Subject: Palletizing robots for tile packing lines

Hello,

We pack and stack ceramic tiles under contract in our customers' factories. We own the machines, run them two shifts a day and pay for every repair. Stacking is still done by hand. We want a palletizing robot arm, complete from the floor to the gripper, and would take 200 a year.

A pick weighs up to 100 kg: either two loose flat cartons, each 40 mm high, or one strapped pack 160 mm high. Both are 600 to 800 mm long. They arrive up to 30 mm off the middle and must land centred, with nothing reaching under them. Some infeed tables slope by 15 degrees, in any direction. We need five picks a minute.

The arm should carry 180 kg on its tool face, gripper included, and reach 2.74 m from its swing axis to the wrist centre. Pallets stand all round it, so there can be no blind sector. It must set packs down at any height from 150 mm to 1.5 m above the floor, in rows up to 2.2 m out. Our other grippers have an ISO 9409-1-125-6-M10 face and must fit too.

On the floor we have 1.0 m by 1.0 m, and our trucks lift 1.8 t. There is 380 V three-phase for 11 kW, and air at 6 bar. The halls are full of clay dust and splashes, so IP54 please. The control cabinet stands apart and is ours.

If power or air fails, neither arm nor pack may fall. If an axis runs past its range at full speed, we want to lose cheap parts, not a link or a gearbox. Our own fitters should be able to change any motor or gearbox within a shift.

We aim at EUR 35,000 for each machine without the cabinet.

Regards,
Head of Operations

The designer's answer:

**What one pick asks**

The pack takes 100 kg of the 180 kg. That leaves 80 kg for the gripper, which I estimate at 75 kg. The controller keeps weight and acceleration together under 1.4 g at the wrist, so a pack pulls with at most 100 x 9.81 x 1.4 = 1,370 N.

A four-axis palletizer is cheaper, but it keeps its tool level and can't pick from a table that slopes sideways. That need decides for six axes.

**Where the shoulder sits**

The lower arm is 1,140 mm long. The wrist centre lies 1,320 mm ahead of the elbow and 290 mm above it, or 1,351 mm in a straight line. With the shoulder 250 mm ahead of the swing axis, that makes 2,741 mm fully stretched, or 2,737 mm level at the shoulder's limit of 85 degrees.

The wrist centre is 798 mm above a pack's underside, so at the top of a stack it stands at 2.30 m. With the robot's foot on the floor, the shoulder would be at 0.67 m and the top row only 2.13 m out. A 600 mm pedestal raises the shoulder to 1.27 m and the reach there to 2.52 m.

A concrete block of that size weighs 0.9 x 0.9 x 0.6 x 2,400 = 1,170 kg. With about 1,100 kg of arm and gripper it breaks the 1.8 t limit. The pedestal is therefore two steel plates joined by eight 80 mm square tubes. Its top is faced and drilled after welding.

**Holding 10,000 N m at the shoulder**

At full stretch, with the tool hanging down, the payload gives 180 x 9.81 x 2.49 = 4,400 N m and the links about 5,600 N m more. Two shifts a day call for a reducer that holds its load within its rating. A larger unit and motor for all 10,000 N m don't suit the price, so I take one rated at 7,000 N m and balance the rest.

A counterweight 0.5 m behind the axis would need about 1 t to give 5,000 N m, which again breaks the mass limit. A nitrogen cylinder lying low on the turret pushes on a crank pin instead. At full lean it gives 29 kN x 0.172 m = 5,000 N m. The worst load left is about 6,500 N m, near 60 degrees of lean. At 90 degrees/s the cylinder also saves 5,000 x 1.57 = 7.9 kW of the 11 kW supply.

**Motors and reducers**

All six reducers are bought cycloidal units. They bring their own main bearings, take 2.5 times their rating in starts and stops, and can be changed as units. At 0.8 efficiency the motors' rated torque gives:

- swing 35 x 160.2 x 0.8 = 4,490 N m, for a reducer rated at 3,100
- shoulder 48 x 193 x 0.8 = 7,410, for 7,000
- elbow 35 x 179 x 0.8 = 5,010, for 4,900
- roll 12 x 122.5 x 0.8 = 1,180, for 1,170
- tilt 6.4 x 155 x 0.8 = 790, for 780
- twist 6.4 x 121 x 0.8 = 620, for 410

With the wrist held straight out too, the elbow holds 180 x 9.81 x 1.58 = 2,790 N m of payload and about 1,600 N m of links, 4,400 in all. The swing has about 2,800 kg m2 to bring to 100 degrees/s in 0.7 s. That takes 7,000 N m, against a peak of 7,750. On a 15 degree table, roll or tilt holds about 270 N m.

The tightest bearing is the roll's. Stretched out, it carries 180 x 9.81 x 1.11 = 1,960 N m plus about 740 N m of forearm and wrist. At 1.4 g that makes about 3,800 of the 3,900 N m allowed, and this sets the controller's limit.

**Castings at 200 a year**

Welded links need no patterns, but each one needs jigging and stress relief before the same machining. Die casting tools for parts this size don't pay at 200 a year. Sand castings suit the price, with seats milled and then ground where reducers are centred.

The base is grey iron. Turret, lower arm, elbow housing and tilting body are ductile iron. The forearm is A356 aluminium, because iron weighs 2.6 times as much and the elbow has only 500 N m to spare. Walls are about 12 mm in both arms, and most of the outsides have 1.5 degrees of draft.

**A full circle, and stops that are cheap to lose**

Two fixed lugs would take their own width out of the circle. The swing's stop is a steel pawl that the turret tips over, so the axis turns 180 degrees each way and stops 2 degrees later. An overrun brings 2,800 x 1.745² / 2 = 4.3 kJ. The pawl bends and should take 4.6 kJ.

Shoulder and elbow strike soft aluminium slugs end-on. A rubber buffer of that size takes far too little energy. Two 25 by 45 mm slugs, shortened by 20 mm at about 130 MPa, take 2 x 22,100 mm3 x 130 x ln(45/25) = 3.4 kJ. The elbow's 60 mm buffer takes 2.6 kJ when crushed to half its length.

**Gripping two loose cartons**

Suction would lift only the upper carton, and a fork would reach under the pack. So two jaws press on the cartons' ends, level with the lower one. Two air cylinders pull 3,360 N each, 160 mm below the hinges. The shoes sit 525 mm below them, so each side presses with 6,720 x 160 / 525 = 2,050 N. At a friction of 0.6 the two sides hold 2,460 N, against the 1,370 N needed.

Cylinders alone would let the pack float off centre, so a tie joins the jaws and makes them close alike. With one jaw blocked it carries 6,720 x 160 / 56 = 19 kN. The frame on the tie's side is therefore closed by a rail, while the other stays open. The shoes swivel to lie flat on every length. Levers and tie are 6061 bar, and frames and blades 10 mm S355.

**Lines through the joints**

Cables and air rise through a tube in the swing reducer, after a loose turn in the base. They pass the shoulder in a loop and go through a second tube in the roll reducer. At the wrist a short loop takes the tilt and a preformed spiral the twist. Shaft seals, O-rings and liquid sealant keep dust out.

**Building and repairing it**

The swing reducer joins turret and base on the bench, and the unit is bolted to the pedestal. Lower arm, balancer, elbow housing and the finished forearm with its wrist follow, then the lines and the gripper. The balancer is pinned in empty and charged last. It must be vented before a pin comes out.

Four motors sit outside and come off with four screws each. Each takes its brake along, so shoulder and elbow need a bolted stay that holds the links meanwhile, sized for their weight and the balancer's push. Before the roll or tilt motor comes off, the tool must hang straight down, or it swings there by itself. Two-pin gauge holes set each joint's zero again. Other jobs are slower. For a shoulder, elbow or roll reducer the links beyond it come off first. For the twist motor, the far wrist cover comes off first, to unplug its lead. Then gripper, tool flange and reducer come off, and the nose comes out with the motor. For the swing reducer the whole arm is lifted off the pedestal, because its screws are reached from under the base.

**Check against the brief**

The model below still lacks the stays for motor changes, the tilt's soft slugs, a stronger lug under the elbow's buffers and the infeeds' distance sensors. They hold up its release.

- 180 kg: met with the tool hanging down, and on 15 degree tables: the shoulder holds at most 6,500 of its 7,000 N m, and roll or tilt 270 of at least 780. The shoulder's 7% rests on approximate link weights, so the castings must be weighed before release. A full pack held out level asks about 1,050 N m of the tilt, over its rated 780 but under its peak, and at full stretch about 5,000 of the elbow, just over its 4,900. At 1.4 g it would also load the roll's bearing with about 4,600 N m, over the 3,900 allowed. That is an occasional move, not a duty. For it the controller keeps to 1.1 g, which loads the bearing with about 3,600 N m. That spares only 8%, so the finished gripper's weight and centre of gravity must be checked first.
- Reach: met to the nearest 10 mm, 2,737 mm level. Rows: met, 2.52 m out at the top and about 2.67 m at the bottom. Full circle: met, 180 degrees each way.
- Five picks a minute: to be tested. Two half turns take 5.0 s, four lifts about 4.8 s and two grips 1.0 s, so 10.8 s of the 12.
- Cartons: lengths met, since the jaws span about 550 to 930 mm. Centring: met lengthwise to about 5 mm, since the tie lets one jaw lead by up to 1 degree; across its width to be tested. There the gripper doesn't centre the pack, which would land up to 30 mm off. Two laser distance sensors for each infeed, IP67, therefore come in the box; they aren't in the model yet. They face each other across the pack, one per long side, and half the difference of their readings is its offset. With 1 mm of error in each, that is wrong by (1 + 1) / 2 = 1 mm at most. The cabinet needs two inputs for them at each infeed, and the arm takes the offset up before gripping. The test must show that they still read true in clay dust. Nothing underneath: met, by about 4 mm. Friction on the real cartons is to be tested.
- Tool face: met, six M10 on a 125 mm circle round an 80 mm register. Floor: met, 907 mm over the panel screws. Mass: met, about 1.4 t.
- 11 kW: missed when the shoulder lifts its worst load at full speed, which takes 6,500 x 1.57 / 0.8 = 12.8 kW. The controller must hold all axes together under 11 kW, and the picks be timed that way.
- IP54 and life at two shifts: to be tested. A hard start of the swing takes 7,000 N m, over its rated 3,100, so that reducer's life has to be worked out from the real cycle beforehand.
- Power or air failure: to be tested. Every motor has a spring brake, and check valves hold the cylinders' air.
- Overruns: missed for the tilt, which has no stop that gives way and relies on the controller's limits. It must get soft slugs. Their size, from its overrun energy, and their place between fork and tilting body have to be worked out. Roll and twist have no stop either, but their 2 x 180 = 360 and 2 x 360 = 720 degrees already take in every position. Past them they strike nothing new and tear only their lines, which is to be tested. For swing, shoulder and elbow the overrun energy, with the motor still pushing, has to be worked out and set against their 4.6, 3.4 and 2.6 kJ. Stops that fall short must grow; then all three are to be tested. In the hardest elbow stop the fillet under the buffer may yield locally, so it is checked for cracks when the buffer is changed. The lug must be strengthened there until it no longer yields; by how much has to be worked out.
- Repair within a shift: missed for the shoulder and elbow motors, which can't come off safely without their stays. Where these bolt on and how strong they must be has to be worked out, for any pose in which a dead motor leaves the arm. The other jobs are to be tested, with the swing reducer first.
- Price: not costed. Castings, bought units and assembly must be priced against the EUR 35,000 before release. Sand castings, laser-cut lids, shared motor flanges and the balancer in place of a larger shoulder drive serve it.

design.py (build123d, millimetres) builds the pieces and their assembly, and ends with product, the parts list, where each made piece names the folder of its shop programs. Its other words: bodies: what moves as one, the first standing still; joins: how the copies of a body hold; joints: a tree, each at 0 in the pose drawn; holds_by: the pair that keeps a setting, or hand, or load; stops: copies that meet at the end of a range; loops: pins that close a linkage; couples: gears, screws, belts and cables; followers: pushed along until they touch; cables: drawn only; order: each copy with the way it comes from, and how far; show: about six seconds of the product at work; stands: false if it is held, hung or bolted down; mounted: what a wall, door or bench holds; pushed: stays until it is moved on; yearly: how many are made in a year; spec: the ratings, loads, sizes and flows of such a product; drives: what moves each axis; tools: tool points with their payload; unit: two parts of one bought reducer or screw. Part 1 of 6:

FILE: design.py
"""Six-axis tile palletizer, 180 kg at 2.74 m, on its pedestal, with a clamp gripper."""
import math
from collections import namedtuple
from functools import cache

from build123d import *


# ---------------------------------------------------------------- axes and pose
SHOULDER_X, SHOULDER_Z = 250, 670  # J2, from the swing axis and the foot's underside
ARM_L = 1140  # J2 to J3
FOREARM_Z, WRIST_X = 290, 1320  # wrist centre, from J3
FLANGE_X = 228  # wrist centre to the tool face
SWING, LEAN, DROOP = -7, 41, 17  # turret on the base, lower arm from upright, forearm below level
ELBOW_BEND = 90 - LEAN + DROOP  # forearm from the lower arm's line

# ---------------------------------------------------------------- shop sizes
DRAFT = 1.5
FIT = 0.04  # clearance, taken off the spigot: h7 in H7
RING_GRIP, NEEDLES_GRIP = 0.02, 0.04  # interference of a bearing's outer ring in its seat: N7, and P7 where nothing else holds it in
RACE_PLAY = 0.04  # off a hub that needles run on, f6: the P7 seat closes their ring
LEAD = 0.8  # lead-in chamfer
EDGE_BREAK, BAR_EDGE = 0.4, 0.5  # on the cut edges that a hand meets; corner radius of extruded flat bar
POINT, JIG_POINT = 140, 118  # angles of the drills' points: carbide, and on the drill press
Thread = namedtuple("Thread", "pitch drill clear head sink socket")
M = {3: Thread(0.5, 2.5, 3.4, 5.5, 6.5, 2.5), 4: Thread(0.7, 3.3, 4.5, 7, 8, 3), 5: Thread(0.8, 4.2, 5.5, 8.5, 10, 4),
     6: Thread(1, 5, 6.6, 10, 11, 5), 8: Thread(1.25, 6.8, 9, 13, 15, 6), 10: Thread(1.5, 8.5, 11, 16, 18, 8),
     12: Thread(1.75, 10.2, 13.5, 18, 20, 10), 16: Thread(2, 14, 17.5, 24, 26, 14), 20: Thread(2.5, 17.5, 22, 30, 36, 17), 24: Thread(3, 21, 26, 36, 40, 19)}
PORT_PITCH, PORT_THREAD, PORT_PLUG_L = {10: 1, 16: 1.5, 25: 1.5}, 13, {10: 8, 16: 10}  # ports, for grease plugs DIN 906 and a cable gland
KEYS = {19: (6, 2.5, 2.8), 20: (6, 2.5, 2.8), 22: (6, 2.5, 2.8), 35: (10, 3, 3.3)}  # DIN 6885: width, rise of the key, depth in the hub

# kind: "clear" (for screws of size d, heads sunk by sink), "tap" (blind), "nut" (tapped through), "ream" or "drill" (through), "dowel" (reamed blind),
# "port" (drilled through, with a short fine thread), "way" (drilled blind, for grease; a port with a drill's point is blind too)
Holes = namedtuple("Holes", "face spots kind d depth sink point", defaults=(0, POINT))
Seat = namedtuple("Seat", "face steps lead", defaults=(LEAD,))  # a stepped bore: (diameter, depth) from the mouth inward
Ring = namedtuple("Ring", "count size circle start", defaults=(0,))  # a circle of screws
Pin = namedtuple("Pin", "d radius angle")  # a dowel that clocks a flange
DOWELS, GAUGE_D, GAUGE_DEPTH = {6: 16, 10: 24, 16: 28}, 6, 8  # length by diameter
# The spigot centres a flange, so its dowel is a diamond, which only clocks it and takes 0.2 of error along the radius: land and width of the head, by diameter
DIAMONDS, DIAMOND_PLAY = {6: (1, 4), 10: (1.5, 7), 16: (3, 11)}, 0.08
DIAMOND_GRIP = 0.02  # interference of its shank: p6 in H7


def up(z, x=0, y=0):
    return Plane((x, y, z), (1, 0, 0), (0, 0, 1))


def down(z, x=0, y=0):
    return Plane((x, y, z), (1, 0, 0), (0, 0, -1))


def near(y, x=0, z=0):
    return Plane((x, y, z), (1, 0, 0), (0, -1, 0))


def far(y, x=0, z=0):
    return Plane((x, y, z), (1, 0, 0), (0, 1, 0))


def front(x, y=0, z=0):
    return Plane((x, y, z), (0, 1, 0), (1, 0, 0))


def back(x, y=0, z=0):
    return Plane((x, y, z), (0, 1, 0), (-1, 0, 0))


def polar(r, angle):
    return r * math.cos(math.radians(angle)), r * math.sin(math.radians(angle))


def around(ring):
    return [polar(ring.circle / 2, ring.start + 360 * k / ring.count) for k in range(ring.count)]


def tangential(angle, sense, points):
    """Corners that are given along the radius at this angle, and along its tangent in this sense."""
    x, y = polar(1, angle)
    return [(r * x - sense * ahead * y, r * y + sense * ahead * x, *rest) for r, ahead, *rest in points]


def corners(x, y):
    return [(x, y), (-x, y), (-x, -y), (x, -y)]


def lean(height):
    """What a cast wall of this height gives to its draft."""
    return height * math.tan(math.radians(DRAFT))


def pilot_radius(d):
    return (d - FIT) / 2


def clear(face, ring, depth, sink=0):
    return Holes(face, around(ring), "clear", ring.size, depth, sink)


def tapped(face, ring, depth, kind="tap"):
    return Holes(face, around(ring), kind, ring.size, depth)


def pinned(face, pin, facing=False, point=JIG_POINT):
    """The hole for half of a dowel; facing: this face looks against the reducer's z."""
    return Holes(face, [polar(pin.radius, -pin.angle if facing else pin.angle)], "dowel", pin.d, DOWELS[pin.d] / 2, point=point)


def radial(plane, radius, angle, height):
    """A face on a drum that stands on the plane."""
    out = polar(1, angle)
    return Plane(plane.location * Plane((radius * out[0], radius * out[1], height), (0, 0, 1), (*out, 0)).location)


def gauge(*place):
    """A mastering hole. Each joint has one on either link, and is at its zero when a two-pin gauge enters both"""
    return Holes(radial(*place), [(0, 0)], "dowel", GAUGE_D, GAUGE_DEPTH, point=JIG_POINT)


# ---------------------------------------------------------------- bought drives
Motor = namedtuple("Motor", "frame corner flange length cap_d cap_l spigot spigot_h screws shaft shaft_l end_screw socket_z ribs kg")
BIG_FLANGE = dict(frame=180, corner=230, flange=20, spigot=114.3, spigot_h=3.2, screws=Ring(4, 12, 200, 45), shaft=35, shaft_l=79, end_screw=12)
SWING_MOTOR = Motor(**BIG_FLANGE, length=330, cap_d=130, cap_l=45, socket_z=225, ribs=0, kg=30)
SHOULDER_MOTOR = Motor(**BIG_FLANGE, length=310, cap_d=130, cap_l=45, socket_z=195, ribs=7, kg=31)
ELBOW_MOTOR = Motor(**BIG_FLANGE, length=285, cap_d=115, cap_l=55, socket_z=205, ribs=0, kg=25)
ROLL_MOTOR = Motor(130, 166, 14, 250, 95, 42, 110, 4, Ring(4, 8, 145, 45), 22, 55, 8, 190, 0, 12)
WRIST_MOTOR = Motor(100, 134, 10, 170, 80, 22, 95, 3, Ring(4, 8, 115, 45), 19, 55, 8, 114, 0, 6)
Plug = namedtuple("Plug", "thread pitch socket_h d rise length")
POWER_PLUG, SIGNAL_PLUG = Plug(40, 1.5, 14, 40, 38, 105), Plug(23, 1, 12, 28, 31, 105)  # circular servo connectors M40 and M23

# z = 0 is the carrier's output face; the case's flange lies from low to high; through: the carrier's screws pass through it; lid: the case's cover, with its grease ways
Reducer = namedtuple("Reducer", "od body carrier length low high bore case out case_pin out_pin case_tapped through ratio rated kg lid", defaults=(0,))
SWING_REDUCER = Reducer(440, 380, 310, 125, 60, 100, 96, Ring(16, 12, 410), Ring(12, 16, 250), Pin(10, 205, 11.25), Pin(10, 125, 15), False, False, 35.61, 3100, 82)
SHOULDER_REDUCER = Reducer(395, 330, 290, 130, 45, 80, 52, Ring(24, 12, 362), Ring(24, 12, 256), Pin(10, 181, 7.5), Pin(10, 105, 0), False, False, 193, 7000, 96, 4)
ELBOW_REDUCER = Reducer(325, 275, 230, 110, 55, 85, 52, Ring(20, 10, 300, 9), Ring(20, 12, 180), Pin(10, 150, 0), Pin(10, 62, 0), True, True, 179, 4900, 48)
ROLL_REDUCER = Reducer(250, 205, 170, 80, 20, 42, 60, Ring(16, 10, 233, 11.25), Ring(10, 10, 136), Pin(10, 114, 22.5), Pin(10, 68, 18), True, True, 36.75, 1170, 19)
TILT_REDUCER = Reducer(190, 160, 130, 72, 44, 58, 32, Ring(12, 8, 175), Ring(12, 10, 96, 15), Pin(6, 87.5, 15), Pin(6, 48, 90), False, True, 81, 780, 9.3)
TWIST_REDUCER = Reducer(170, 136, 112, 60, 12, 30, 32, Ring(8, 8, 152, 22.5), Ring(9, 10, 60), Pin(6, 76, 45), Pin(6, 46, 60), False, False, 121, 410, 6.5)
PEAK = 2.5  # what a reducer takes in starting and stopping, over its rated torque
CASE_STEP = 8  # the carrier stands this far out of the case

Bearing = namedtuple("Bearing", "bore od width")
SWING_BEARING, SWING_SEAL = Bearing(110, 150, 20), Bearing(90, 120, 12)  # 61922; the seal runs on the cable tube
ROLL_BEARING, ROLL_SEAL = Bearing(70, 100, 16), Bearing(56, 80, 8)  # 61914; likewise
FORK_BEARING, IDLER_BEARING = Bearing(80, 110, 16), Bearing(20, 42, 12)  # 61916, 6004
SWING_NEEDLES, ROLL_NEEDLES = Bearing(70, 85, 25), Bearing(60, 72, 25)  # NK70/25, NK60/25: they carry the long pinions next to their teeth
SWING_PINION_SEAL, INPUT_SEAL, ROLL_PINION_SEAL, TILT_SEAL, TWIST_SEAL = Bearing(70, 100, 10), Bearing(50, 72, 8), Bearing(60, 85, 8), Bearing(24, 40, 7), Bearing(30, 47, 7)

# Centre gears of the hollow reducers; heights from the reducer's output face.
# A gear's bearing is pressed onto it on the bench. Its outer ring, whose load stands still, slides into an H7 seat and up to a shoulder
Centre = namedtuple("Centre", "reducer bearing collar_d seat_d wheel_z wheel_w bearing_z screws tube_d tube_l o_ring module teeth pinion")
SWING_GEARS = Centre(SWING_REDUCER, SWING_BEARING, 160, 120, 141, 20, 174, Ring(6, 8, 140), SWING_SEAL.bore, 228, 100, 2.5, 108, 24)
ROLL_GEARS = Centre(ROLL_REDUCER, ROLL_BEARING, 108, 76, 94, 16, 120, Ring(6, 6, 92), ROLL_SEAL.bore, 200, 66, 2, 80, 24)
BACKLASH = 0.12
TUBE_WALL, TUBE_LIP, TUBE_LIP_T = 3, 7, 10
CORD, GROOVE_DEPTH, GROOVE_W = 2, 1.6, 2.7  # the O-ring in a cable tube's lip
TOOL_LINES = (10, 8)  # the gripper's air tube and its 24 V lead
LINE_CLAMP, LINE_PITCH = (30, 36, 27), 20  # their twin clamps, DIN 3015-3


def centre_distance(gears):
    return gears.module * (gears.teeth + gears.pinion) / 2


# ---------------------------------------------------------------- pedestal
PEDESTAL, PEDESTAL_H = 900, 600  # its height and floor plate
TOP_T, FLOOR_T, FLOOR_OPENING = 25, 20, 640
POST, POST_WALL, POST_R = 80, 6, 12
POST_L = PEDESTAL_H - TOP_T - FLOOR_T
PANEL_T, PANEL_EDGE = 2, 30
PANEL_ROWS = (40, POST_L / 2, POST_L - 40)
POST_AT = (PEDESTAL - POST) / 2 - PANEL_T
ANCHORS = Holes(up(FLOOR_T), corners(345, 200) + corners(200, 345), "drill", 22, FLOOR_T)
PANEL_HOLES = Holes(up(PANEL_T), [(x * (PEDESTAL / 2 - PANEL_EDGE), z - POST_L / 2) for x in (-1, 0, 1) for z in PANEL_ROWS], "clear", 6, PANEL_T)
MID_POST_HOLES = [Holes(near(-POST / 2), [(0, z) for z in PANEL_ROWS], "nut", 6, POST_WALL)]
CORNER_HOLE = PEDESTAL / 2 - PANEL_EDGE - POST_AT
CORNER_POST_HOLES = [Holes(near(-POST / 2), [(CORNER_HOLE, z) for z in PANEL_ROWS], "nut", 6, POST_WALL),
                     Holes(front(POST / 2), [(-CORNER_HOLE, z) for z in PANEL_ROWS], "nut", 6, POST_WALL)]

# ---------------------------------------------------------------- base
FOOT_X, FOOT_Y, FOOT_T, FOOT_R = 730, 700, 30, 80
FOOT_SCREWS = corners(295, 230) + corners(230, 295)
FOOT_RELIEF, FOOT_RELIEF_W = 4, 384  # between the four pads that it stands on
FOOT_DOWELS, DOWEL_D, DOWEL_L = [(-285, -285), (285, 285)], 16, 45
DOWEL_SUNK = 20  # the second pin is a diamond, which takes 0.2 of error in the holes' distance
DIAMOND_SHANK, DIAMOND_THREAD_L = 12, 18  # a nut under the plate draws its head down
NECK_R, NECK_TOP = 240, 252
BELL = [(0, 0), (319, 0), (316, 68, 20), (NECK_R + 2, 184, 60), (NECK_R, NECK_TOP), (226, NECK_TOP), (224, 195), (0, 195)]
LEDGE_R, LEDGE_Z, BOX_FLOOR = 276, 26, 23  # a lid on this ledge shuts the base from below
BELL_ROOM = [(0, -1), (LEDGE_R, -1), (LEDGE_R - 1, LEDGE_Z, 3), (299, LEDGE_Z, 6), (298, 60, 15), (232, 160, 15), (0, 160)]
BOTTOM_LID_D, BOTTOM_LID_SEAT_D, BOTTOM_LID_Z, BOTTOM_LID_SCREWS = 600, 606, 8, Ring(16, 5, 578, 11.25)
BOTTOM_TAPS = tapped(down(BOTTOM_LID_Z), BOTTOM_LID_SCREWS, 9)
DECK_Z, DECK_UNDER = 190, 160
LOW_BOX = (-374, -200, -110, 112, 148)  # x from, to, y from, to, top
TALL_BOX = (-361, -150, 108, 180, 274)
SIDE_PAD = (-358, -244, 150, 187, 270)
BOX_WALL, LID_T = 14, 3
REAR_LID, REAR_LID_Z = (210, 124), 76
SIDE_LID, SIDE_LID_X, SIDE_LID_Z = (110, 168), -301, 180
REAR_LID_SCREWS, SIDE_LID_SCREWS = corners(96, 53), corners(47, 76)
BASE_SEAT = Seat(up(DECK_Z + 5), [(SWING_REDUCER.carrier, 5)])
FOOT_HOLES = Holes(up(FOOT_T), FOOT_SCREWS, "clear", 20, FOOT_T, 2)
FOOT_DOWEL_HOLES = Holes(up(FOOT_T), FOOT_DOWELS, "ream", DOWEL_D, FOOT_T)
JACK_HOLES = Holes(up(FOOT_T), corners(252, 252), "nut", 12, FOOT_T)  # for levelling screws
DECK_HOLES = clear(down(DECK_UNDER), SWING_REDUCER.out, DECK_Z - DECK_UNDER, 2)
REAR_FACE, SIDE_FACE = back(LOW_BOX[0] + 2, 0, REAR_LID_Z), far(SIDE_PAD[3] - 1, SIDE_LID_X, SIDE_LID_Z)
REAR_TAPS, SIDE_TAPS = Holes(REAR_FACE, REAR_LID_SCREWS, "tap", 5, 9), Holes(SIDE_FACE, SIDE_LID_SCREWS, "tap", 5, 9)
REAR_WINDOW, SIDE_WINDOW = (170, 88), (90, 138)
REAR_LAND, SIDE_LAND, SIDE_LAND_UP = (250, 166), (126, 188), 5  # milled flat for the lids
# Earth points, each on a bare milled land: inside the base, on its foot, and on the pedestal beside it
BOND_X, BOND_LAND, BOND_TERMINAL_T, BOND_WASHER_T = 150, 26, 1.5, 0.8
BASE_BOND_TAPS = [Holes(face, [(0, 0)], "tap", 8, 12) for face in (down(DECK_UNDER + 1, -150, 105), up(FOOT_T - 1, BOND_X, 328))]
PEDESTAL_BOND_TAP = Holes(up(TOP_T, BOND_X, 400), [(0, 0)], "tap", 8, 12)
TOP_PLATE_HOLES = [Holes(up(TOP_T), FOOT_SCREWS, "nut", 20, TOP_T), *[Holes(up(TOP_T), [spot], "ream", d, TOP_T) for spot, d in zip(FOOT_DOWELS, (DOWEL_D, DIAMOND_SHANK))], PEDESTAL_BOND_TAP]
# A block under the deck holds the four lines where the swing's loose turn begins
BASE_CLAMP, BASE_CLAMP_R, BASE_CLAMP_ANGLE = (30, 80, 66), 182, 225
BASE_LINES = {22: (-16, -16), 18: (-16, 16), 16: (16, -16), 10: (16, 16)}  # by diameter: inward and upward from the bundle's middle
BASE_CLAMP_TAPS = Holes(Plane((*polar(BASE_CLAMP_R, BASE_CLAMP_ANGLE), DECK_UNDER), (*polar(1, BASE_CLAMP_ANGLE + 90), 0), (0, 0, -1)), [(0, 33), (0, -33)], "tap", 6, 16)
POWER_INLET, POWER_CUTOUT, POWER_SCREWS, POWER_FLANGE_T = (43, 140, 29), (35, 112), corners(16, 65), 5  # bulkhead housing of size 24B, EN 175301-801
INLET_SPOTS, INLETS = {"power": (22, 0), "signal": (-23, -35), "air": (-23, 15)}, {"signal": 32, "air": 16}  # on the side lid; threads of the round ones
BASE_PIN = pinned(up(DECK_Z), SWING_REDUCER.out_pin)
NECK_BOSS, NECK_BOSS_R, NECK_BOSS_ANGLE, NECK_BOSS_Z = 36, 246, -94, 224
BASE_GAUGE = gauge(up(0), NECK_BOSS_R, NECK_BOSS_ANGLE, NECK_BOSS_Z)
# The swing's stop: a rib under the turret's rim tips the pawl over, and is stopped by it 2 degrees past each end of the range.
# On an overrun the pawl bends over its pocket's lip at 7.3 kN m, takes up to 4.6 kJ and is replaced; its eye then bears on the pocket's wall
PAWL_Y, PAWL_Z, PAWL_T, PAWL_TILT, PAWL_R, PAWL_TIP_R, PAWL_FLAT, PAWL_L = 256, 178, 20, 17, 32, 12, 85, 150
PAWL_BOSS_W, PAWL_BOSS_Y, PAWL_BOSS_FROM, PAWL_LAND, PAWL_LAND_Z, PAWL_RELIEF = 220, 278, 70, (250, 130, 6), 205, 2 * PAWL_R + 1
Shoulder = namedtuple("Shoulder", "d length size thread_l head head_h socket")  # ISO 7379
PIVOT_SCREW, SHOE_SCREW, SHOULDER_PLAY = Shoulder(20, 50, 16, 22, 30, 14, 10), Shoulder(10, 30, 8, 13, 16, 7, 5), 0.2
PAWL_FACE = far(PAWL_Y, 0, PAWL_Z)
PAWL_PLAY = 1.5  # end play, on top of the screw's own: plate to EN 10029 comes up to 1.3 over its size
PAWL_SUNK = PIVOT_SCREW.length - PAWL_T - PAWL_PLAY
PAWL_SEAT = Seat(PAWL_FACE, [(PIVOT_SCREW.d, PAWL_SUNK)])
PAWL_TAP = Holes(PAWL_FACE.offset(-PAWL_SUNK), [(0, 0)], "tap", PIVOT_SCREW.size, PIVOT_SCREW.thread_l + 3)
PAWL_HOLE = Holes(up(PAWL_T), [(0, 0)], "ream", PIVOT_SCREW.d, PAWL_T)
DRAIN_AT, DRAIN_D = (90, 100), 10  # the swing reducer's grease comes out through the deck
DRAIN_PORT = Holes(far(PAWL_BOSS_Y, DRAIN_AT[0], PAWL_Z), [(0, 0)], "port", 16, PAWL_BOSS_Y - DRAIN_AT[1] + DRAIN_D - 3, point=JIG_POINT)
DRAIN_WAY = Holes(up(DECK_Z), [DRAIN_AT], "way", DRAIN_D, DECK_Z - PAWL_Z)
BOARD, BOARD_T, BOARD_SCREWS, BOARD_PLUG, STANDOFF_H = (96, 64), 1.6, corners(43, 27), (-26, 24), 8
CELL_HOLDERS, HOLDER_PEGS = [(-24, 4), (-24, -16)], [(2.75, 6), (49.25, -6)]  # Keystone 2460, for AA cells

# ---------------------------------------------------------------- turret
SKIRT_Z, RIM_Z, RIM_R, TABLE_Z, TABLE_R = 256, 332, 322, 421, 305
TURRET_FACE = DECK_Z + SWING_REDUCER.high
TABLE = [(0, SKIRT_Z), (NECK_R, SKIRT_Z), (NECK_R + 1.5, 312, 5), (RIM_R - 0.5, 312, 12), (RIM_R, RIM_Z), (RIM_R - 0.3, 340, 6), (TABLE_R + 2, 356, 8), (TABLE_R, TABLE_Z, 6), (0, TABLE_Z)]
GEAR_ROOM = [(0, SKIRT_Z - 1), (225, SKIRT_Z - 1), (224, TURRET_FACE), (184, TURRET_FACE), (184, 325, 3), (226, 325, 8), (226, 393, 10), (94, 393, 8), (92, 362), (0, 362)]
RIM_ROOM = [(246, 311), (289, 311), (286, 393, 10), (249, 393, 10)]
SWING_MOTOR_ANGLE, SWING_MOTOR_Z = -114, 528
SWING_MOTOR_AT = polar(centre_distance(SWING_GEARS), SWING_MOTOR_ANGLE)
COLUMN, COLUMN_BORE, COLUMN_HEAD = 124, 90, 30
NEEDLES_Z, NEEDLES_CORE, NEEDLES_BOSS = 377, 81, (150, 116, 366)  # the boss under the table: along the radius, across, its underside
SIDE_RIB, SIDE_RIB_ANGLE, RIM_LUG, RIM_LUG_ANGLE = (12, 7, 414), -151, (60, 14, 16), -45  # width, how far it stands out, top or height
SKIRT_RECESS = (-122, 46, 280, 298, 3)  # first angle, sweep, z from, to, depth
STOP_RIB_T, STOP_RIB_ANGLE = 24, -90
GATE_X = 4 - RIM_R  # a flat where the runner is cut off
CHEEK_Y, CHEEK_WALL = -80, 25
DRUM = [(0, 0), (160, 0, 10), (168, 6, 6), (199, 8, 18), (201, 70), (191, 70), (190, 57, 3), (167, 57, 4), (166, 33, 3), (0, 33)]  # as cast: radius, depth from the motor's face
DRUM_ROOM = [(406, 67), (388, 54), (340, 30)]  # milled with the reducer's seat, 3 or more clear of all that turns: diameter, depth likewise
CHEEK_HEEL = [(74, TABLE_Z + 5, 18), (55, TABLE_Z - 0.5), (55, TABLE_Z - 10)]
CHEEK = [(270, 330), (312, 330), (335, 400), (395, 590), (250, 600), (70, 620), *CHEEK_HEEL]
CHEEK_FROM, CHEEK_TO = -66, CHEEK_Y + DRUM_ROOM[0][1]
CHEEK_POCKET = [(150, 432, 6), (250, 478, 6), (150, 500, 10)]
# The buttress under the shoulder reducer takes the balancer's twist and the swing's torque into the table
BUTTRESS_Y = 20
BUTTRESS_COVE = [(0, 0), (218, 0, 25), (246, 50), (0, 50)]  # its top runs into the cheek in a cast cove, outside the milled room: radius, height on the cheek
CHEEK_FOOT, CHEEK_FOOT_X = [(BUTTRESS_Y - 2, TABLE_Z - 6), (76, TABLE_Z - 6), (76, TABLE_Z - 0.5), (BUTTRESS_Y + 14, TABLE_Z + 10, 25), (BUTTRESS_Y - 2, TABLE_Z + 36)], (78, 292)
CHEEK_TOE, CHEEK_TOE_X = [(CHEEK_FROM + 2, TABLE_Z - 6), (-108, TABLE_Z - 6), (-108, TABLE_Z - 0.5), (CHEEK_FROM - 11, TABLE_Z + 10, 30), (CHEEK_FROM + 2, TABLE_Z + 50)], (75, 144)
BUTTRESS_ROOMS = [[(100, 385), (212, 385), (212, 428, 8), (155, 444, 60), (100, 476, 8)], [(252, 385), (283, 385), (302, 410, 10), (302, 430, 8), (252, 425, 8)]]  # cored from below: the neck is a box
BUTTRESS_ROOM_Y = (-38, -2)
CHEEK_RIB, CHEEK_RIB_Y = [(268, 330), (296, 318), (333, 385), (389, 560), (361, 560), (300, 400)], -86
RIB_RUN_OUT = [(226, CHEEK_RIB_Y - CHEEK_Y - 1), (176, 8), (DRUM[5][0], 20)]  # the rib's end slopes down into the drum's face: radius and depth, as the drum's
SWING_MOTOR_FACE, CHEEK_FACE = up(SWING_MOTOR_Z, *SWING_MOTOR_AT), near(CHEEK_Y, SHOULDER_X, SHOULDER_Z)
TURRET_SEAT = Seat(down(TURRET_FACE), [(SWING_REDUCER.body, 28)])
TURRET_HUB = Seat(down(362), [(SWING_BEARING.od, 22), (134, 27), (SWING_SEAL.od, 42), (98, TABLE_Z - 362)])
COLUMN_SEAT = Seat(SWING_MOTOR_FACE, [(SWING_MOTOR.spigot, 5), (SWING_PINION_SEAL.od, 19)])
CHEEK_MOTOR_SEAT = Seat(CHEEK_FACE, [(SHOULDER_MOTOR.spigot, 5), (INPUT_SEAL.od, 18), (60, CHEEK_WALL)])
CHEEK_SEAT = Seat(far(CHEEK_Y + CHEEK_WALL + 5, SHOULDER_X, SHOULDER_Z), [(SHOULDER_REDUCER.carrier, 5)])
TURRET_TAPS = tapped(down(TURRET_FACE), SWING_REDUCER.case, 23)
COLUMN_TAPS = tapped(SWING_MOTOR_FACE, SWING_MOTOR.screws, 18)
CHEEK_TAPS = tapped(CHEEK_FACE, SHOULDER_MOTOR.screws, CHEEK_WALL, "nut")
CHEEK_HOLES = clear(CHEEK_FACE, SHOULDER_REDUCER.out, CHEEK_WALL, 10)
BRACKET_SCREWS, BRACKET_DOWELS = [(-190, 190), (-145, 190), (-100, 190), (-145, 235), (-100, 235)], [(-235, 135), (-122, 213)]
BRACKET_TAPS = Holes(up(TABLE_Z), BRACKET_SCREWS, "tap", 12, 18)
BRACKET_PINS = Holes(up(TABLE_Z), BRACKET_DOWELS, "dowel", DOWEL_D, 15, point=JIG_POINT)
TABLE_PORTS = Holes(up(TABLE_Z), [(-150, -20), (-30, 150)], "port", 16, 30)  # grease fill and vent
TURRET_BOX, TURRET_BOX_XY, TURRET_BOX_LUGS = (160, 110, 90), (-27, 6), [(-90, -40), (-90, 40), (-10, 65)]  # the junction box stands over the swing tube
TURRET_BOX_TAPS = Holes(up(TABLE_Z, *TURRET_BOX_XY), TURRET_BOX_LUGS, "tap", 6, 13)
Clamp = namedtuple("Clamp", "bore length height pitch")  # DIN 3015-1
CONDUIT_CLAMP, HARNESS_CLAMP = Clamp(28, 59, 42, 40), Clamp(34, 71, 58, 52)
HARNESS_CLAMP_TAPS = Holes(Plane((48, 180, TABLE_Z), (*polar(1, 70), 0), (0, 0, 1)), [(0, HARNESS_CLAMP.pitch / 2), (0, -HARNESS_CLAMP.pitch / 2)], "tap", 6, 13)
LEAN_RANGE, OVERRUN = (85, -50), 4  # forward and back; the shoulder meets its stop this far past each end of the range
# The shoulder's stop: a block sunk in the table carries two soft aluminium slugs at each end, which a lug of the arm strikes end-on.
# A pair takes 3.4 kJ in being upset by 20, at 255 kN at most, and is then replaced
SLUG_D, SLUG_L, SLUG_R, SLUG_PITCH, SLUG_STUD_L, SLUG_STUD_IN = 25, 45, 231, 32, 16, 9
SLUG_WAYS = [(-90, 1), (-125, -1)]  # front and rear pair: angle about the shoulder, and the sense in which it faces
STOP_Y, STOP_W, STOP_SUNK, STOP_TOP, STOP_BOSS = 118, 58, 12, 452, (124, 100, 372)


def about_shoulder(angle, sense, radius, ahead):
    """x and z of a place that lies so far along the tangent from a radius of the shoulder."""
    (x, z), (dx, dz) = polar(radius, angle), polar(ahead, angle + 90 * sense)
    return SHOULDER_X + x + dx, SHOULDER_Z + z + dz


def slug_face(angle, sense):
    (x, z), (dx, dz) = about_shoulder(angle, sense, SLUG_R, -SLUG_L / 2), polar(1, angle + 90 * sense)
    return Plane((x, STOP_Y, z), (0, 1, 0), (dx, 0, dz))


STOP_HORN, STOP_HEEL = (about_shoulder(*SLUG_WAYS[1], SLUG_R + side * SLUG_D / 2, -SLUG_L / 2) for side in (-1, 1))
STOP_FRONT, STOP_REAR, STOP_FLOOR = SHOULDER_X - SLUG_L / 2, STOP_HEEL[0], TABLE_Z - STOP_SUNK
STOP_X, STOP_POCKET = (STOP_FRONT + STOP_REAR) / 2, (STOP_FRONT - STOP_REAR + 0.2, STOP_W + 22, 10)
STOP_PROFILE = [(STOP_REAR, STOP_FLOOR), (STOP_FRONT, STOP_FLOOR), (STOP_FRONT, STOP_TOP), (188, STOP_TOP, 20), STOP_HORN, STOP_HEEL]
STOP_SCREWS = [(-16, 0), (24, 0)]
STOP_HOLES, STOP_TAPS = Holes(up(STOP_TOP, STOP_X, STOP_Y), STOP_SCREWS, "clear", 12, STOP_TOP - STOP_FLOOR, 14), Holes(up(STOP_FLOOR, STOP_X, STOP_Y), STOP_SCREWS, "tap", 12, 20)
STOP_STUD_TAPS = [Holes(slug_face(*way), [(-SLUG_PITCH / 2, 0), (SLUG_PITCH / 2, 0)], "tap", 6, SLUG_STUD_IN + 2) for way in SLUG_WAYS]
SLUG_TAP = Holes(down(0), [(0, 0)], "tap", 6, 10)
TABLE_TAPS = Holes(up(TABLE_Z), [(-184, -106), (-176, -140), (44, -174), (74, -174)], "tap", 10, 15)  # beside the swing motor's column
RIM_TAP = Holes(down(TABLE[3][1]), [polar(299, 55)], "tap", 12, 20)
TURRET_PINS = [pinned(down(TURRET_FACE), SWING_REDUCER.case_pin, True), pinned(CHEEK_SEAT.face.offset(-5), SHOULDER_REDUCER.out_pin)]
TURRET_GAUGES = [gauge(up(0), NECK_R + 0.5, NECK_BOSS_ANGLE, SKIRT_Z + 12), gauge(CHEEK_FACE, DRUM[4][0], 180, -40)]

# ---------------------------------------------------------------- balancer
ANCHOR_X, BALANCER_Y, ANCHOR_Z = -348, 255, 533
CRANK_R, CRANK_ANGLE = 185, -77  # on the lower arm: in line with the cylinder when the arm stands upright
PIN_D, PIN_GRIP, PIN_HEAD, PIN_HEAD_T = 40, 94, 50, 6
PIN_WAIST_D, PIN_WAIST_W, SET_SCREW_X, SET_SCREW_L = 38, 10, 33, 16  # the set screw bears in the waist
EYE_R, EYE_W = 34, 36
BALANCER_D, BALANCER_FROM, BALANCER_TO, ROD_D, ROD_L = 84, 110, 400, 36, 495
BRACKET_X, BRACKET_END, BRACKET_TOP = -300, -70, 655
BRACKET_NEAR, BRACKET_PARTING, BRACKET_FAR, BRACKET_WALL, BRACKET_STOCK = 100, 135, 345, 28, 5.5
BRACKET_POCKETS = [[(-268, 432, 4), (-230, 470, 6), (-230, 626, 6), (-268, 626, 6)],
                   [(-213, 487, 4), (-176, 524, 6), (-176, 626, 6), (-213, 626, 6)],
                   [(-159, 541, 4), (-84, 616, 3), (-84, 626, 3), (-159, 626, 6)]]
BRACKET_WINDOW, BRACKET_WINDOW_UP = (92, 136), 22  # the cylinder goes in through it
CLEVIS_W, CLEVIS_H, CLEVIS_T, CLEVIS_GAP = 148, 208, 22, 38
CLEVIS_SCREWS = corners(60, 82)
BRACKET_BACK, BRACKET_FOOT = back(BRACKET_X, BALANCER_Y, ANCHOR_Z), up(TABLE_Z + BRACKET_WALL)
BRACKET_HOLES = Holes(BRACKET_FOOT, BRACKET_SCREWS, "clear", 12, BRACKET_WALL, 8)
BRACKET_DOWEL_HOLES = Holes(down(TABLE_Z), [(x, -y) for x, y in BRACKET_DOWELS], "dowel", DOWEL_D, 15)
CLEVIS_TAPS = Holes(BRACKET_BACK, CLEVIS_SCREWS, "tap", 12, 18)
CLEVIS_REACH = BRACKET_X - ANCHOR_X
CLEVIS_HOLES = Holes(up(CLEVIS_T), CLEVIS_SCREWS, "clear", 12, CLEVIS_T, 2)
CLEVIS_EYE = Seat(back(-PIN_GRIP / 2, 0, CLEVIS_REACH), [(PIN_D, PIN_GRIP)])
CLEVIS_SET_TAP = Holes(up(CLEVIS_REACH + PIN_WAIST_D / 2 + SET_SCREW_L, SET_SCREW_X), [(0, 0)], "nut", 8, SET_SCREW_L + 1)
CLEVIS_SIDE_TAPS = Holes(back(-CLEVIS_W / 2, 0, CLEVIS_T / 2), [(y, 0) for y in (-6, 14, 34)], "tap", 10, 14)
BRACKET_TOP_TAP = Holes(Plane((BRACKET_X + BRACKET_WALL / 2, 315, BRACKET_TOP - (315 - BRACKET_PARTING) * math.tan(math.radians(1))), (1, 0, 0), (0, *polar(1, 89))), [(0, 0)], "tap", 12, 20)
CRANK_AT, CRANK_BOSS, CRANK_BOSS_FROM, CRANK_Y = polar(CRANK_R, CRANK_ANGLE), 72, 140, BALANCER_Y - CLEVIS_GAP / 2

# ---------------------------------------------------------------- lower arm: x along it, z toward its back
ARM_PARTING, ARM_WALL, ARM_EDGE = 170, 12, 20
ARM_ROWS = [(30, 195, -208, 208), (30, 195, -205, 190), (30, 197, -182, 150), (34, 205, -148, 128), (52, 220, -120, 118), (82, 240, -100, 120),
            (114, 258, -86, 132), (134, 268, -88, 148), (138, 266, -118, 165), (136, 258, -155, 174), (136, 250, -174, 174)]  # y from, to, z from, to, at even steps
HUB_R, HUB_NEAR, HUB_FAR = 215, CHEEK_Y + CHEEK_WALL + SHOULDER_REDUCER.high, 200
HEAD_R, HEAD_NEAR, HEAD_FAR, ELBOW_Y = 181, 40, 256, 75
CORE_HOLES, CORE_HOLE_D = [(372, -8), (815, 8)], 72
ARM_OVAL, ARM_OVAL_RIM = (124, 56), 14
ARM_OVAL_FACE = Plane((262, 152, 160), (1, 0, -0.25), (0.25, 0, 1))
ARM_SLOT = (246, -36, 24, 26)  # radius, first angle, sweep, width
HARNESS_PORT, HARNESS_PAD, HARNESS_FACE = 46, 104, far(208, 290)
HARNESS_TAPS = Holes(HARNESS_FACE, corners(27, 27), "tap", 6, 12)
HUB_LUGS = [(angle + end + sense * OVERRUN - 90, sense) for (angle, sense), end in zip(SLUG_WAYS, LEAN_RANGE)]  # the shoulder's stop lugs lie flat on the slugs
HUB_LUG, HUB_LUG_Y = [(196, SLUG_L / 2), (246, SLUG_L / 2, 2), (242, 46, 8), (186, 92)], 80  # along the radius, along the tangent
STOP_LUG_WAYS, STOP_LUG_R, STOP_LUG = [(146, -1), (194, 1)], 222, 68  # the elbow's stop lugs: angle about the elbow, and the sense in which each faces
STOP_LUGS = [polar(STOP_LUG_R, angle) for angle, _ in STOP_LUG_WAYS]
ELBOW_RANGE, ELBOW_OVERRUN = (-98, 92), 2  # up and down from the pose; the elbow meets its stop this far past each end
# The elbow's stop: behind the housing's web two cast lugs each carry a soft aluminium buffer, which strikes a stop lug end-on.
# A buffer takes 2.6 kJ in being upset to half its length, and is replaced after a hit
BUFFER_D, BUFFER_L, BUFFER_R, BUFFER_Y = 25, 60, 202, 56
BUFFER_AHEAD = 16.5  # degrees from a stop lug's middle to its buffer's, as they meet
ANVIL, ANVIL_DEPTH = [(179, BUFFER_L / 2, 7), (240, BUFFER_L / 2, 7), (240, 12, 7), (179, 12, 7)], 40  # the flat milled on a stop lug's flank: along the buffer's radius and axis
TOP_LUG, TOP_LUG_Y = polar(200, 52), 110
CLAMP_BOSSES, CLAMP_BOSS_D, CLAMP_BOSS_Z = (440, 478), 26, 136
ARM_LID_D, ARM_LID_SCREWS, ARM_OPENING, GROMMET_HOLE = 250, Ring(6, 6, 228), 200, 44
HUB_SEAT = Seat(near(HUB_NEAR), [(SHOULDER_REDUCER.body, 52)])
HUB_LID_D, HUB_LID_SCREWS, HUB_OPENING = 282, Ring(6, 6, 264), 244
HEAD_SEAT = Seat(near(HEAD_NEAR, ARM_L), [(ELBOW_REDUCER.body + 9, ELBOW_Y - HEAD_NEAR - 5), (ELBOW_REDUCER.carrier, ELBOW_Y - HEAD_NEAR)])
LID_SEAT_D, HUB_LID_SEAT_D = ARM_LID_D + 10, HUB_LID_D + 6
HUB_TAPS = tapped(near(HUB_NEAR), SHOULDER_REDUCER.case, 23)
HUB_LID_TAPS = tapped(far(HUB_FAR), HUB_LID_SCREWS, 12)
HEAD_TAPS = tapped(near(ELBOW_Y, ARM_L), ELBOW_REDUCER.out, 25)
ARM_LID_TAPS = tapped(far(HEAD_FAR, ARM_L), ARM_LID_SCREWS, 11)
STOP_LUG_TAPS = Holes(HEAD_SEAT.face, STOP_LUGS, "tap", 24, 40)  # open; they take eyebolts while the bare casting is handled
ANVILS = [tangential(angle + sense * BUFFER_AHEAD, -sense, ANVIL) for angle, sense in STOP_LUG_WAYS]
CLAMP_TAPS = Holes(up(CLAMP_BOSS_Z), [(x, ARM_PARTING) for x in CLAMP_BOSSES], "tap", 8, 12)
HUB_FLOOR, HEAD_FLOOR, HEAD_RELIEF = 92, ELBOW_Y + 34, (60, 6)
HUB_PORTS = [(-110, 0), (110, 0), (0, -110)]
ARM_PORTS = [Holes(far(HUB_FLOOR), HUB_PORTS, "port", 16, HUB_FLOOR - HUB_NEAR - HUB_SEAT.steps[0][1]),
             Holes(far(HEAD_FLOOR, ARM_L), [(0, 0)], "port", 16, HEAD_FLOOR - ELBOW_Y - HEAD_RELIEF[1])]  # grease for shoulder and elbow
CRANK_PIN_DEPTH, CRANK_PIN_HEAD_T = 40, 8
CRANK_EYE = Seat(far(CRANK_Y, *CRANK_AT), [(PIN_D, CRANK_PIN_DEPTH)])
CRANK_PIN_TAP = Holes(CRANK_EYE.face.offset(-CRANK_PIN_DEPTH), [(0, 0)], "tap", 16, 28)
CRANK_PIN_L = CRANK_PIN_DEPTH + CLEVIS_GAP
ARM_PINS = [pinned(HUB_SEAT.face, SHOULDER_REDUCER.case_pin, True), pinned(HEAD_TAPS.face, ELBOW_REDUCER.out_pin)]
ARM_GAUGES = [gauge(near(0), HUB_R - 2, 90, -45), gauge(near(0, ARM_L), HEAD_R - 2, 90, -58)]

# ---------------------------------------------------------------- elbow housing: x along the forearm
RING_R, RING_NEAR, RING_FAR, ELBOW_MOTOR_Y = 178, -50, 35, -80
RING_FACE = ELBOW_Y - ELBOW_REDUCER.high
RING_POCKET_W, RING_POCKET_DEPTH = 20, 14
WEB_TOP, PILLAR_H, WEB_SEAT_X = 225, 70, 258
WEB_NOTCH_Z = WEB_TOP - PILLAR_H / math.cos(math.radians(DRAFT))  # the notch lets the roll reducer's two lowest screws in
WEB = [(-120, 120), (-47, WEB_TOP, 12), (58, WEB_TOP, 6), (78, WEB_NOTCH_Z, 12), (WEB_SEAT_X - 3, WEB_NOTCH_Z, 12), (WEB_SEAT_X - 3, 235), (385, 235), (385, 160, 10),
       (315, 66, 60), (200, -8, 80), (135, -100)]
WEB_NEAR, WEB_FAR = -42, RING_FAR - 2
WEB_POCKET = [(234, 134, 10), (324, 134, 10), (294, 86, 12), (234, 50, 10)]
BUFFER_WAYS = [(angle + ELBOW_BEND + end + sense * (BUFFER_AHEAD + ELBOW_OVERRUN), sense) for (angle, sense), end in zip(STOP_LUG_WAYS, ELBOW_RANGE)]
BUFFER_LUG, BUFFER_LUG_Y = [(183, 22, 2), (221, 22, 2), (216, 77, 6), (162, 86, 5), (176, 54, 100)], 74  # as cast: along the buffer's radius and axis
BUFFER_FOOT_Y, BUFFER_FOOT_R = 36, 5  # the buffer's seat is milled down to here, and ends in this radius


def buffer_seat(angle, sense):
    (x, z), (dx, dz) = tangential(angle, sense, [(BUFFER_R, BUFFER_L / 2), (0, -1)])
    return Plane((x, BUFFER_Y, z), (0, 1, 0), (dx, 0, dz))


BUFFER_TAPS = [Holes(buffer_seat(*way), [(0, 0)], "tap", SLUG_TAP.d, SLUG_STUD_IN + 2) for way in BUFFER_WAYS]
BARREL_R, BARREL_BACK, ROLL_X, ROLL_MOTOR_X = 140, 285, 440, 230
BARREL_FRONT = ROLL_X - ROLL_REDUCER.high
ROLL_MOTOR_Y = -centre_distance(ROLL_GEARS)
ROLL_BOSS, ROLL_BOSS_H, ROLL_BOSS_TO, ROLL_PINION_ROOM, ROLL_WHEEL_ROOM, ROLL_WAY = 140, 156, 372, 68, 176, 62
LIFT_BOSS_X, LIFT_BOSS_D, LIFT_BOSS_Z = 355, 46, 178

CLAMP_PAD, CLAMP_PAD_Y = (340, FOREARM_Z + 20), ROLL_MOTOR_Y - ROLL_BOSS / 2
ELBOW_MOTOR_FACE, ROLL_MOTOR_FACE = near(ELBOW_MOTOR_Y), back(ROLL_MOTOR_X, ROLL_MOTOR_Y, FOREARM_Z)
RING_SEAT = Seat(far(RING_FAR), [(ELBOW_REDUCER.od + 5, RING_FAR - RING_FACE), (ELBOW_REDUCER.body, RING_FAR - RING_FACE + 28)])
RING_MOTOR_SEAT = Seat(ELBOW_MOTOR_FACE, [(ELBOW_MOTOR.spigot, 5), (INPUT_SEAL.od, 18), (60, 42)])
BARREL_SEAT = Seat(front(BARREL_FRONT, 0, FOREARM_Z), [(ROLL_REDUCER.body, 40)])
BARREL_HUB = Seat(front(ROLL_X - ROLL_GEARS.bearing_z + 1, 0, FOREARM_Z), [(ROLL_BEARING.od, 17), (88, 21), (ROLL_SEAL.od, 31)])
ROLL_MOTOR_SEAT = Seat(ROLL_MOTOR_FACE, [(ROLL_MOTOR.spigot, 5), (ROLL_PINION_SEAL.od, 18), (78, 50), (ROLL_NEEDLES.od - NEEDLES_GRIP, 76)])
RING_HOLES = clear(near(RING_NEAR + RING_POCKET_DEPTH), ELBOW_REDUCER.case, RING_FACE - RING_NEAR - RING_POCKET_DEPTH)
RING_MOTOR_TAPS = tapped(ELBOW_MOTOR_FACE, ELBOW_MOTOR.screws, 20)
ROLL_MOTOR_TAPS = tapped(ROLL_MOTOR_FACE, ROLL_MOTOR.screws, 16)
# All sixteen screws of the roll reducer's case go in from behind: twelve from the barrel's back and the motor's face, two through the pinion's bore, two through the web
BORE_SPOTS = [(y, z) for y, z in around(ROLL_REDUCER.case) if math.hypot(y - ROLL_MOTOR_Y, z) < ROLL_PINION_ROOM / 2]
WEB_SPOTS = [(y, z) for y, z in around(ROLL_REDUCER.case) if z > 0 and abs(y) < -WEB_NEAR]
BARREL_SPOTS = [spot for spot in around(ROLL_REDUCER.case) if spot not in BORE_SPOTS + WEB_SPOTS]
BARREL_SEAT_X, BORE_SEAT_X = 288, 368


def roll_case_holes(spots, mouth_x, seat_x):
    return Holes(back(mouth_x, 0, FOREARM_Z), spots, "clear", ROLL_REDUCER.case.size, BARREL_FRONT - mouth_x, seat_x - mouth_x)


BARREL_HOLES = [roll_case_holes([spot for spot in BARREL_SPOTS if abs(spot[1]) > ROLL_BOSS_H / 2 or spot[0] > 0], BARREL_BACK - 4, BARREL_SEAT_X),
                roll_case_holes([spot for spot in BARREL_SPOTS if abs(spot[1]) < ROLL_BOSS_H / 2 and spot[0] < 0], ROLL_MOTOR_X, BARREL_SEAT_X)]
BORE_HOLES, WEB_HOLES = roll_case_holes(BORE_SPOTS, ROLL_X - ROLL_REDUCER.length - 1, BORE_SEAT_X), roll_case_holes(WEB_SPOTS, WEB_SEAT_X, WEB_SEAT_X)
WEB_ACCESS = Holes(back(-90, 0, FOREARM_Z), WEB_SPOTS, "drill", 13, 166)  # for the driver
WEB_SEAT = (20, 43, WEB_SEAT_X - 10, 178.5)  # milled from the side: width, height, middle
LUG_SPOT = max((spot for spot in BARREL_SPOTS if spot[0] > 0), key=lambda spot: spot[1])  # this screw lies in line with the upper buffer's lug
LUG_SCREW = BARREL_HOLES[0].spots.index(LUG_SPOT) + 1
LUG_SPOT_SEAT, LUG_SPOT_Y = (20, 40, BARREL_SEAT_X - 10, FOREARM_Z - LUG_SPOT[1]), 54  # its seat is milled from the side too, down to here
LIFT_TAP = Holes(up(FOREARM_Z + LIFT_BOSS_Z, LIFT_BOSS_X), [(0, 0)], "tap", 16, 28)
CLAMP_PAD_TAPS = Holes(near(CLAMP_PAD_Y, *CLAMP_PAD), [(0, CONDUIT_CLAMP.pitch / 2), (0, -CONDUIT_CLAMP.pitch / 2)], "tap", 6, 12)
CONDUIT_D, HARNESS_D = CONDUIT_CLAMP.bore, HARNESS_CLAMP.bore
ELBOW_PORTS = [Holes(near(ELBOW_MOTOR_Y + 12), [(107, 0)], "port", 16, 31),  # grease: the elbow's drain, the roll's fill and drain
               *[Holes(radial(front(0, 0, FOREARM_Z), BARREL_R, angle, 338), [(0, 0)], "port", 16, BARREL_R - ROLL_WHEEL_ROOM / 2 + 2) for angle in (45, -45)]]
WEB_BOX, WEB_BOX_X, WEB_BOX_Y, WEB_BOX_LUGS = (120, 80, 120), 100, 10, [(-70, 0), (82, 0)]  # the junction box bridges the notch
WEB_BOX_FACE = Plane((WEB_BOX_X, WEB_BOX_Y, WEB_TOP - lean(WEB_BOX_Y)), (1, 0, 0), (0, *polar(1, 90 - DRAFT)))
WEB_BOX_TAPS = [Holes(WEB_BOX_FACE, WEB_BOX_LUGS[:1], "tap", 6, 13), Holes(WEB_BOX_FACE.offset(-PILLAR_H), WEB_BOX_LUGS[1:], "tap", 6, 13)]
ELBOW_PINS = [pinned(far(RING_FACE), ELBOW_REDUCER.case_pin, True), pinned(BARREL_SEAT.face, ROLL_REDUCER.case_pin, True)]
ELBOW_GAUGES = [gauge(near(0), RING_R, 180, 20), gauge(front(0, 0, FOREARM_Z), BARREL_R, 0, 375)]

# ---------------------------------------------------------------- forearm: x from the elbow, along the roll axis
ROOT_X, ROOT_WALL_TO, FOREARM_WALL, FOREARM_EDGE = BARREL_FRONT + 3, 484, 12, 18
ROOT = [(0, ROOT_X), (BARREL_R, ROOT_X), (BARREL_R, 490, 200), (112, 660, 400), (84, 790), (0, 790)]  # radius, x
ROOT_ROOM = [(0, ROOT_WALL_TO), (127, ROOT_WALL_TO, 12), (100, 658, 300), (72, 780), (0, 780)]
BEAM_FROM, BEAM_STEP = 560, 84
BEAM_ROWS = [(72, -72, 72), (89, -86, 84), (98, -94, 88), (106, -98, 88), (117, -102, 91), (128, -103, 97), (130, -102, 101), (130, -102, 102)]  # half width, z from, to
BEAM_ROOM_W = 94  # half width inside, at most
SIDE_HOLE_X, SIDE_HOLE_D = 925, 88
BELLY_BOSSES, BELLY_BOSS_Y, BELLY_BOSS_D, BELLY_BOSS_Z = (1025, 1080, 1135), 85, 22, -114
FORK_Y, FORK_GAP, FORK_ROOT, FORK_R, FORK_TAIL_R = 135, 88, 1165, 115, 106
TILT_MODULE, TILT_TEETH, TILT_GEAR_Y, TILT_GEAR_W = 2, (22, 84, 42), -156, 20  # pinion, idler, wheel
IDLER_X = WRIST_X - TILT_MODULE * (TILT_TEETH[1] + TILT_TEETH[2]) / 2
TILT_MOTOR_X = IDLER_X - TILT_MODULE * (TILT_TEETH[0] + TILT_TEETH[1]) / 2
TILT_Y, TILT_MOTOR_Y = -81, -120
FORK_FLOOR, FAR_FLOOR = FORK_Y + TILT_Y - TILT_REDUCER.low, 24  # depth of the seats in the fork's sides
PLATE_D, PLATE_SPIGOT, PLATE_T, PLATE_SCREWS = 172, 140, 12, Ring(6, 6, 156)
PLATE_STEP = FORK_Y - FORK_FLOOR + TILT_MOTOR_Y
IDLER_SEAT, IDLER_LIP, CLIP_T, CLIP_GROOVE = 18, 36, 1.75, (44.5, 1.85)  # circlip DIN 472
STUB_COLLAR, STUB_SPIGOT = IDLER_SEAT - IDLER_BEARING.width - TILT_GEAR_Y - FORK_Y, 8
FAR_WINDOW_D = 110
COVER_STEPS = [(0, 2), (30, 3), (36, 5), (57, 25), (61, 34)]  # height, inset from the fork's outline
COVER_ROOM = [(-1, 19.5), (42, 21), (55, 36)]
COVER_LAND, COVER_SCREW_INSET, SCALLOP_W = 10, 8, 12
COVER_SLOPE = math.degrees(math.asin((FORK_R - FORK_TAIL_R) / (WRIST_X - TILT_MOTOR_X)))
COVER_SCREW_WAYS = [(share, angle) for share in (0, 0.5, 1) for angle in (90 + COVER_SLOPE, -90 - COVER_SLOPE)] + [(0, 150), (0, -150), (1, 30), (1, -30)]


def cover_spot(share, angle, out=0):
    """A place on the wrist cover's rim, from the wrist centre; share runs from the tail's circle to the fork's."""
    x, z = polar(FORK_TAIL_R + share * (FORK_R - FORK_TAIL_R) - COVER_SCREW_INSET + out, angle)
    return x - (1 - share) * (WRIST_X - TILT_MOTOR_X), z


COVER_SCREWS = [cover_spot(*way) for way in COVER_SCREW_WAYS]
COVER_RELIEFS = [(0, TILT_REDUCER.od + 6, 15), (TILT_MOTOR_X - WRIST_X, PLATE_D + 6, 5)]  # milled 3 clear of the reducer, its screws and the motor's plate: x, diameter, depth
COVER_PORT = Holes(up(COVER_STEPS[-1][0], -52, 20), [(0, 0)], "port", 25, PORT_THREAD + 3)  # the tool's lines leave the far cover next to the tilt axis
ROOT_SEAT = Seat(back(ROOT_X), [(ROLL_REDUCER.od + 6, ROLL_X - ROOT_X - 5), (ROLL_REDUCER.carrier, ROLL_X - ROOT_X)])
FORK_SEAT = Seat(near(-FORK_Y, WRIST_X), [(TILT_REDUCER.od + 2, FORK_FLOOR), (TILT_REDUCER.body, FORK_Y - FORK_GAP)])
PLATE_SEAT = Seat(near(-FORK_Y, TILT_MOTOR_X), [(PLATE_D + 2, FORK_FLOOR), (PLATE_SPIGOT, FORK_Y - BEAM_ROOM_W + 4)])
STUB_SEAT = Seat(near(-FORK_Y, IDLER_X), [(IDLER_BEARING.bore, STUB_SPIGOT + 1)])
FAR_SEAT = Seat(far(FORK_Y, WRIST_X), [(FORK_BEARING.od - RING_GRIP, FAR_FLOOR), (100, FORK_Y - FORK_GAP)])
ROOT_TAPS = tapped(back(ROLL_X), ROLL_REDUCER.out, 33)
FORK_TAPS = tapped(near(FORK_FLOOR - FORK_Y, WRIST_X), TILT_REDUCER.case, FORK_Y - FORK_FLOOR - FORK_GAP, "nut")
PLATE_TAPS = tapped(near(FORK_FLOOR - FORK_Y, TILT_MOTOR_X), PLATE_SCREWS, 20)
STUB_TAP = Holes(near(STUB_SPIGOT + 1 - FORK_Y, IDLER_X), [(0, 0)], "tap", 8, 21)
COVER_TAPS = [Holes(side, COVER_SCREWS, "tap", 5, 12) for side in (near(-FORK_Y, WRIST_X), far(FORK_Y, WRIST_X))]
COVER_HOLES = Holes(up(COVER_LAND), COVER_SCREWS, "clear", 5, COVER_LAND)
PLATE_HOLES = [clear(up(PLATE_STEP + PLATE_T), PLATE_SCREWS, PLATE_T), tapped(up(PLATE_STEP + PLATE_T), WRIST_MOTOR.screws, PLATE_STEP + PLATE_T, "nut")]
PLATE_BORE = Seat(down(0), [(WRIST_MOTOR.spigot, 4), (TILT_SEAL.od, 13), (30, PLATE_STEP + PLATE_T)])
TILT_PORTS = [Holes(side(way * (FORK_R - 4), IDLER_X, -115), [(0, 0)], "port", 10, 40, point=JIG_POINT) for side, way in ((up, 1), (down, -1))]  # grease fill and drain
TILT_WAYS = Holes(near(-FORK_Y, IDLER_X), [(0, 78), (0, -78)], "way", 8, 20)
COUPLING_TAP = Holes(far(FORK_Y, 1195, 32), [(0, 0)], "tap", 5, 12)
FORK_CLAMP_TAP = Holes(far(FORK_Y, 1190, -20), [(0, 0)], "tap", 6, 15)
FOREARM_PINS = [pinned(ROOT_TAPS.face, ROLL_REDUCER.out_pin), pinned(FORK_TAPS.face, TILT_REDUCER.case_pin)]
FOREARM_GAUGES = [gauge(front(0), BARREL_R, 0, 455), gauge(near(0, WRIST_X), FORK_R, 90, -110)]

# ---------------------------------------------------------------- tilting body: x from the wrist centre to the tool
BODY_R, BODY_Y, NOSE_FROM, TWIST_X, NOSE_SPIGOT = 100, 85, 118, 207, 4
NOSE_TO = TWIST_X - TWIST_REDUCER.high
BODY_ROOM = [(0, -80), (44, -80, 8), (65, -56, 10), (67.5, -50), (67.5, NOSE_FROM + 1), (0, NOSE_FROM + 1)]  # radius, x
TRUNNION_BORE, TRUNNION_HEAD, TRUNNION_HEAD_T, TRUNNION_SCREWS = 44, 90, 5, Ring(6, 6, 62)
WRIST_LEAD_D, LEAD_GROMMET_L = 12, 16  # a grommet in the trunnion grips the twist motor's lead, so that its plug takes no bending
TRUNNION_FLOAT = 0.5  # the reducer locates the wrist; the far bearing slides on the trunnion
TRUNNION_L = FORK_Y - FAR_FLOOR + FORK_BEARING.width + TILT_Y + TRUNNION_FLOAT
BODY_TILT_SEAT = Seat(near(-BODY_Y), [(TILT_REDUCER.carrier, BODY_Y + TILT_Y)])
BODY_FAR_SEAT = Seat(far(BODY_Y), [(FORK_BEARING.bore, BODY_Y + TILT_Y), (TRUNNION_BORE, 24)])
BODY_NOSE_SEAT = Seat(front(NOSE_FROM), [(138, NOSE_SPIGOT + WRIST_MOTOR.flange + 4)])  # as deep as the motor's flange reaches
BODY_TILT_TAPS = tapped(near(TILT_Y), TILT_REDUCER.out, 21)
BODY_FAR_TAPS = tapped(far(-TILT_Y), TRUNNION_SCREWS, 20, "nut")
BODY_NOSE_TAPS = tapped(front(NOSE_FROM), TWIST_REDUCER.case, 16)
NOSE_L = NOSE_TO - NOSE_FROM
NOSE_HOLES = [clear(up(NOSE_L), TWIST_REDUCER.case, NOSE_L), tapped(down(-NOSE_SPIGOT), WRIST_MOTOR.screws, 17)]
NOSE_R = BODY_Y - 0.5
NOSE_PORTS = [Holes(radial(up(0), NOSE_R, angle, 21), [(0, 0)], "port", 10, NOSE_R - 17) for angle in (90, 270)]  # grease for the twist
NOSE_CLAMP_TAP, NOSE_FLAT = Holes(radial(up(0), NOSE_R - 1, 0, 40), [(0, 0)], "tap", 6, 10), 40
NOSE_PIN = TWIST_REDUCER.case_pin._replace(angle=135)
BODY_PINS = [pinned(BODY_TILT_TAPS.face, TILT_REDUCER.out_pin, point=POINT), pinned(BODY_NOSE_SEAT.face, NOSE_PIN, point=POINT)]
NOSE_PINS = [pinned(up(NOSE_L), TWIST_REDUCER.case_pin, True), pinned(down(0), NOSE_PIN, True)]
BODY_GAUGE, NOSE_GAUGE = gauge(near(0), BODY_R - 1, 90, -66), gauge(up(0), NOSE_R, 180, NOSE_L - 12)
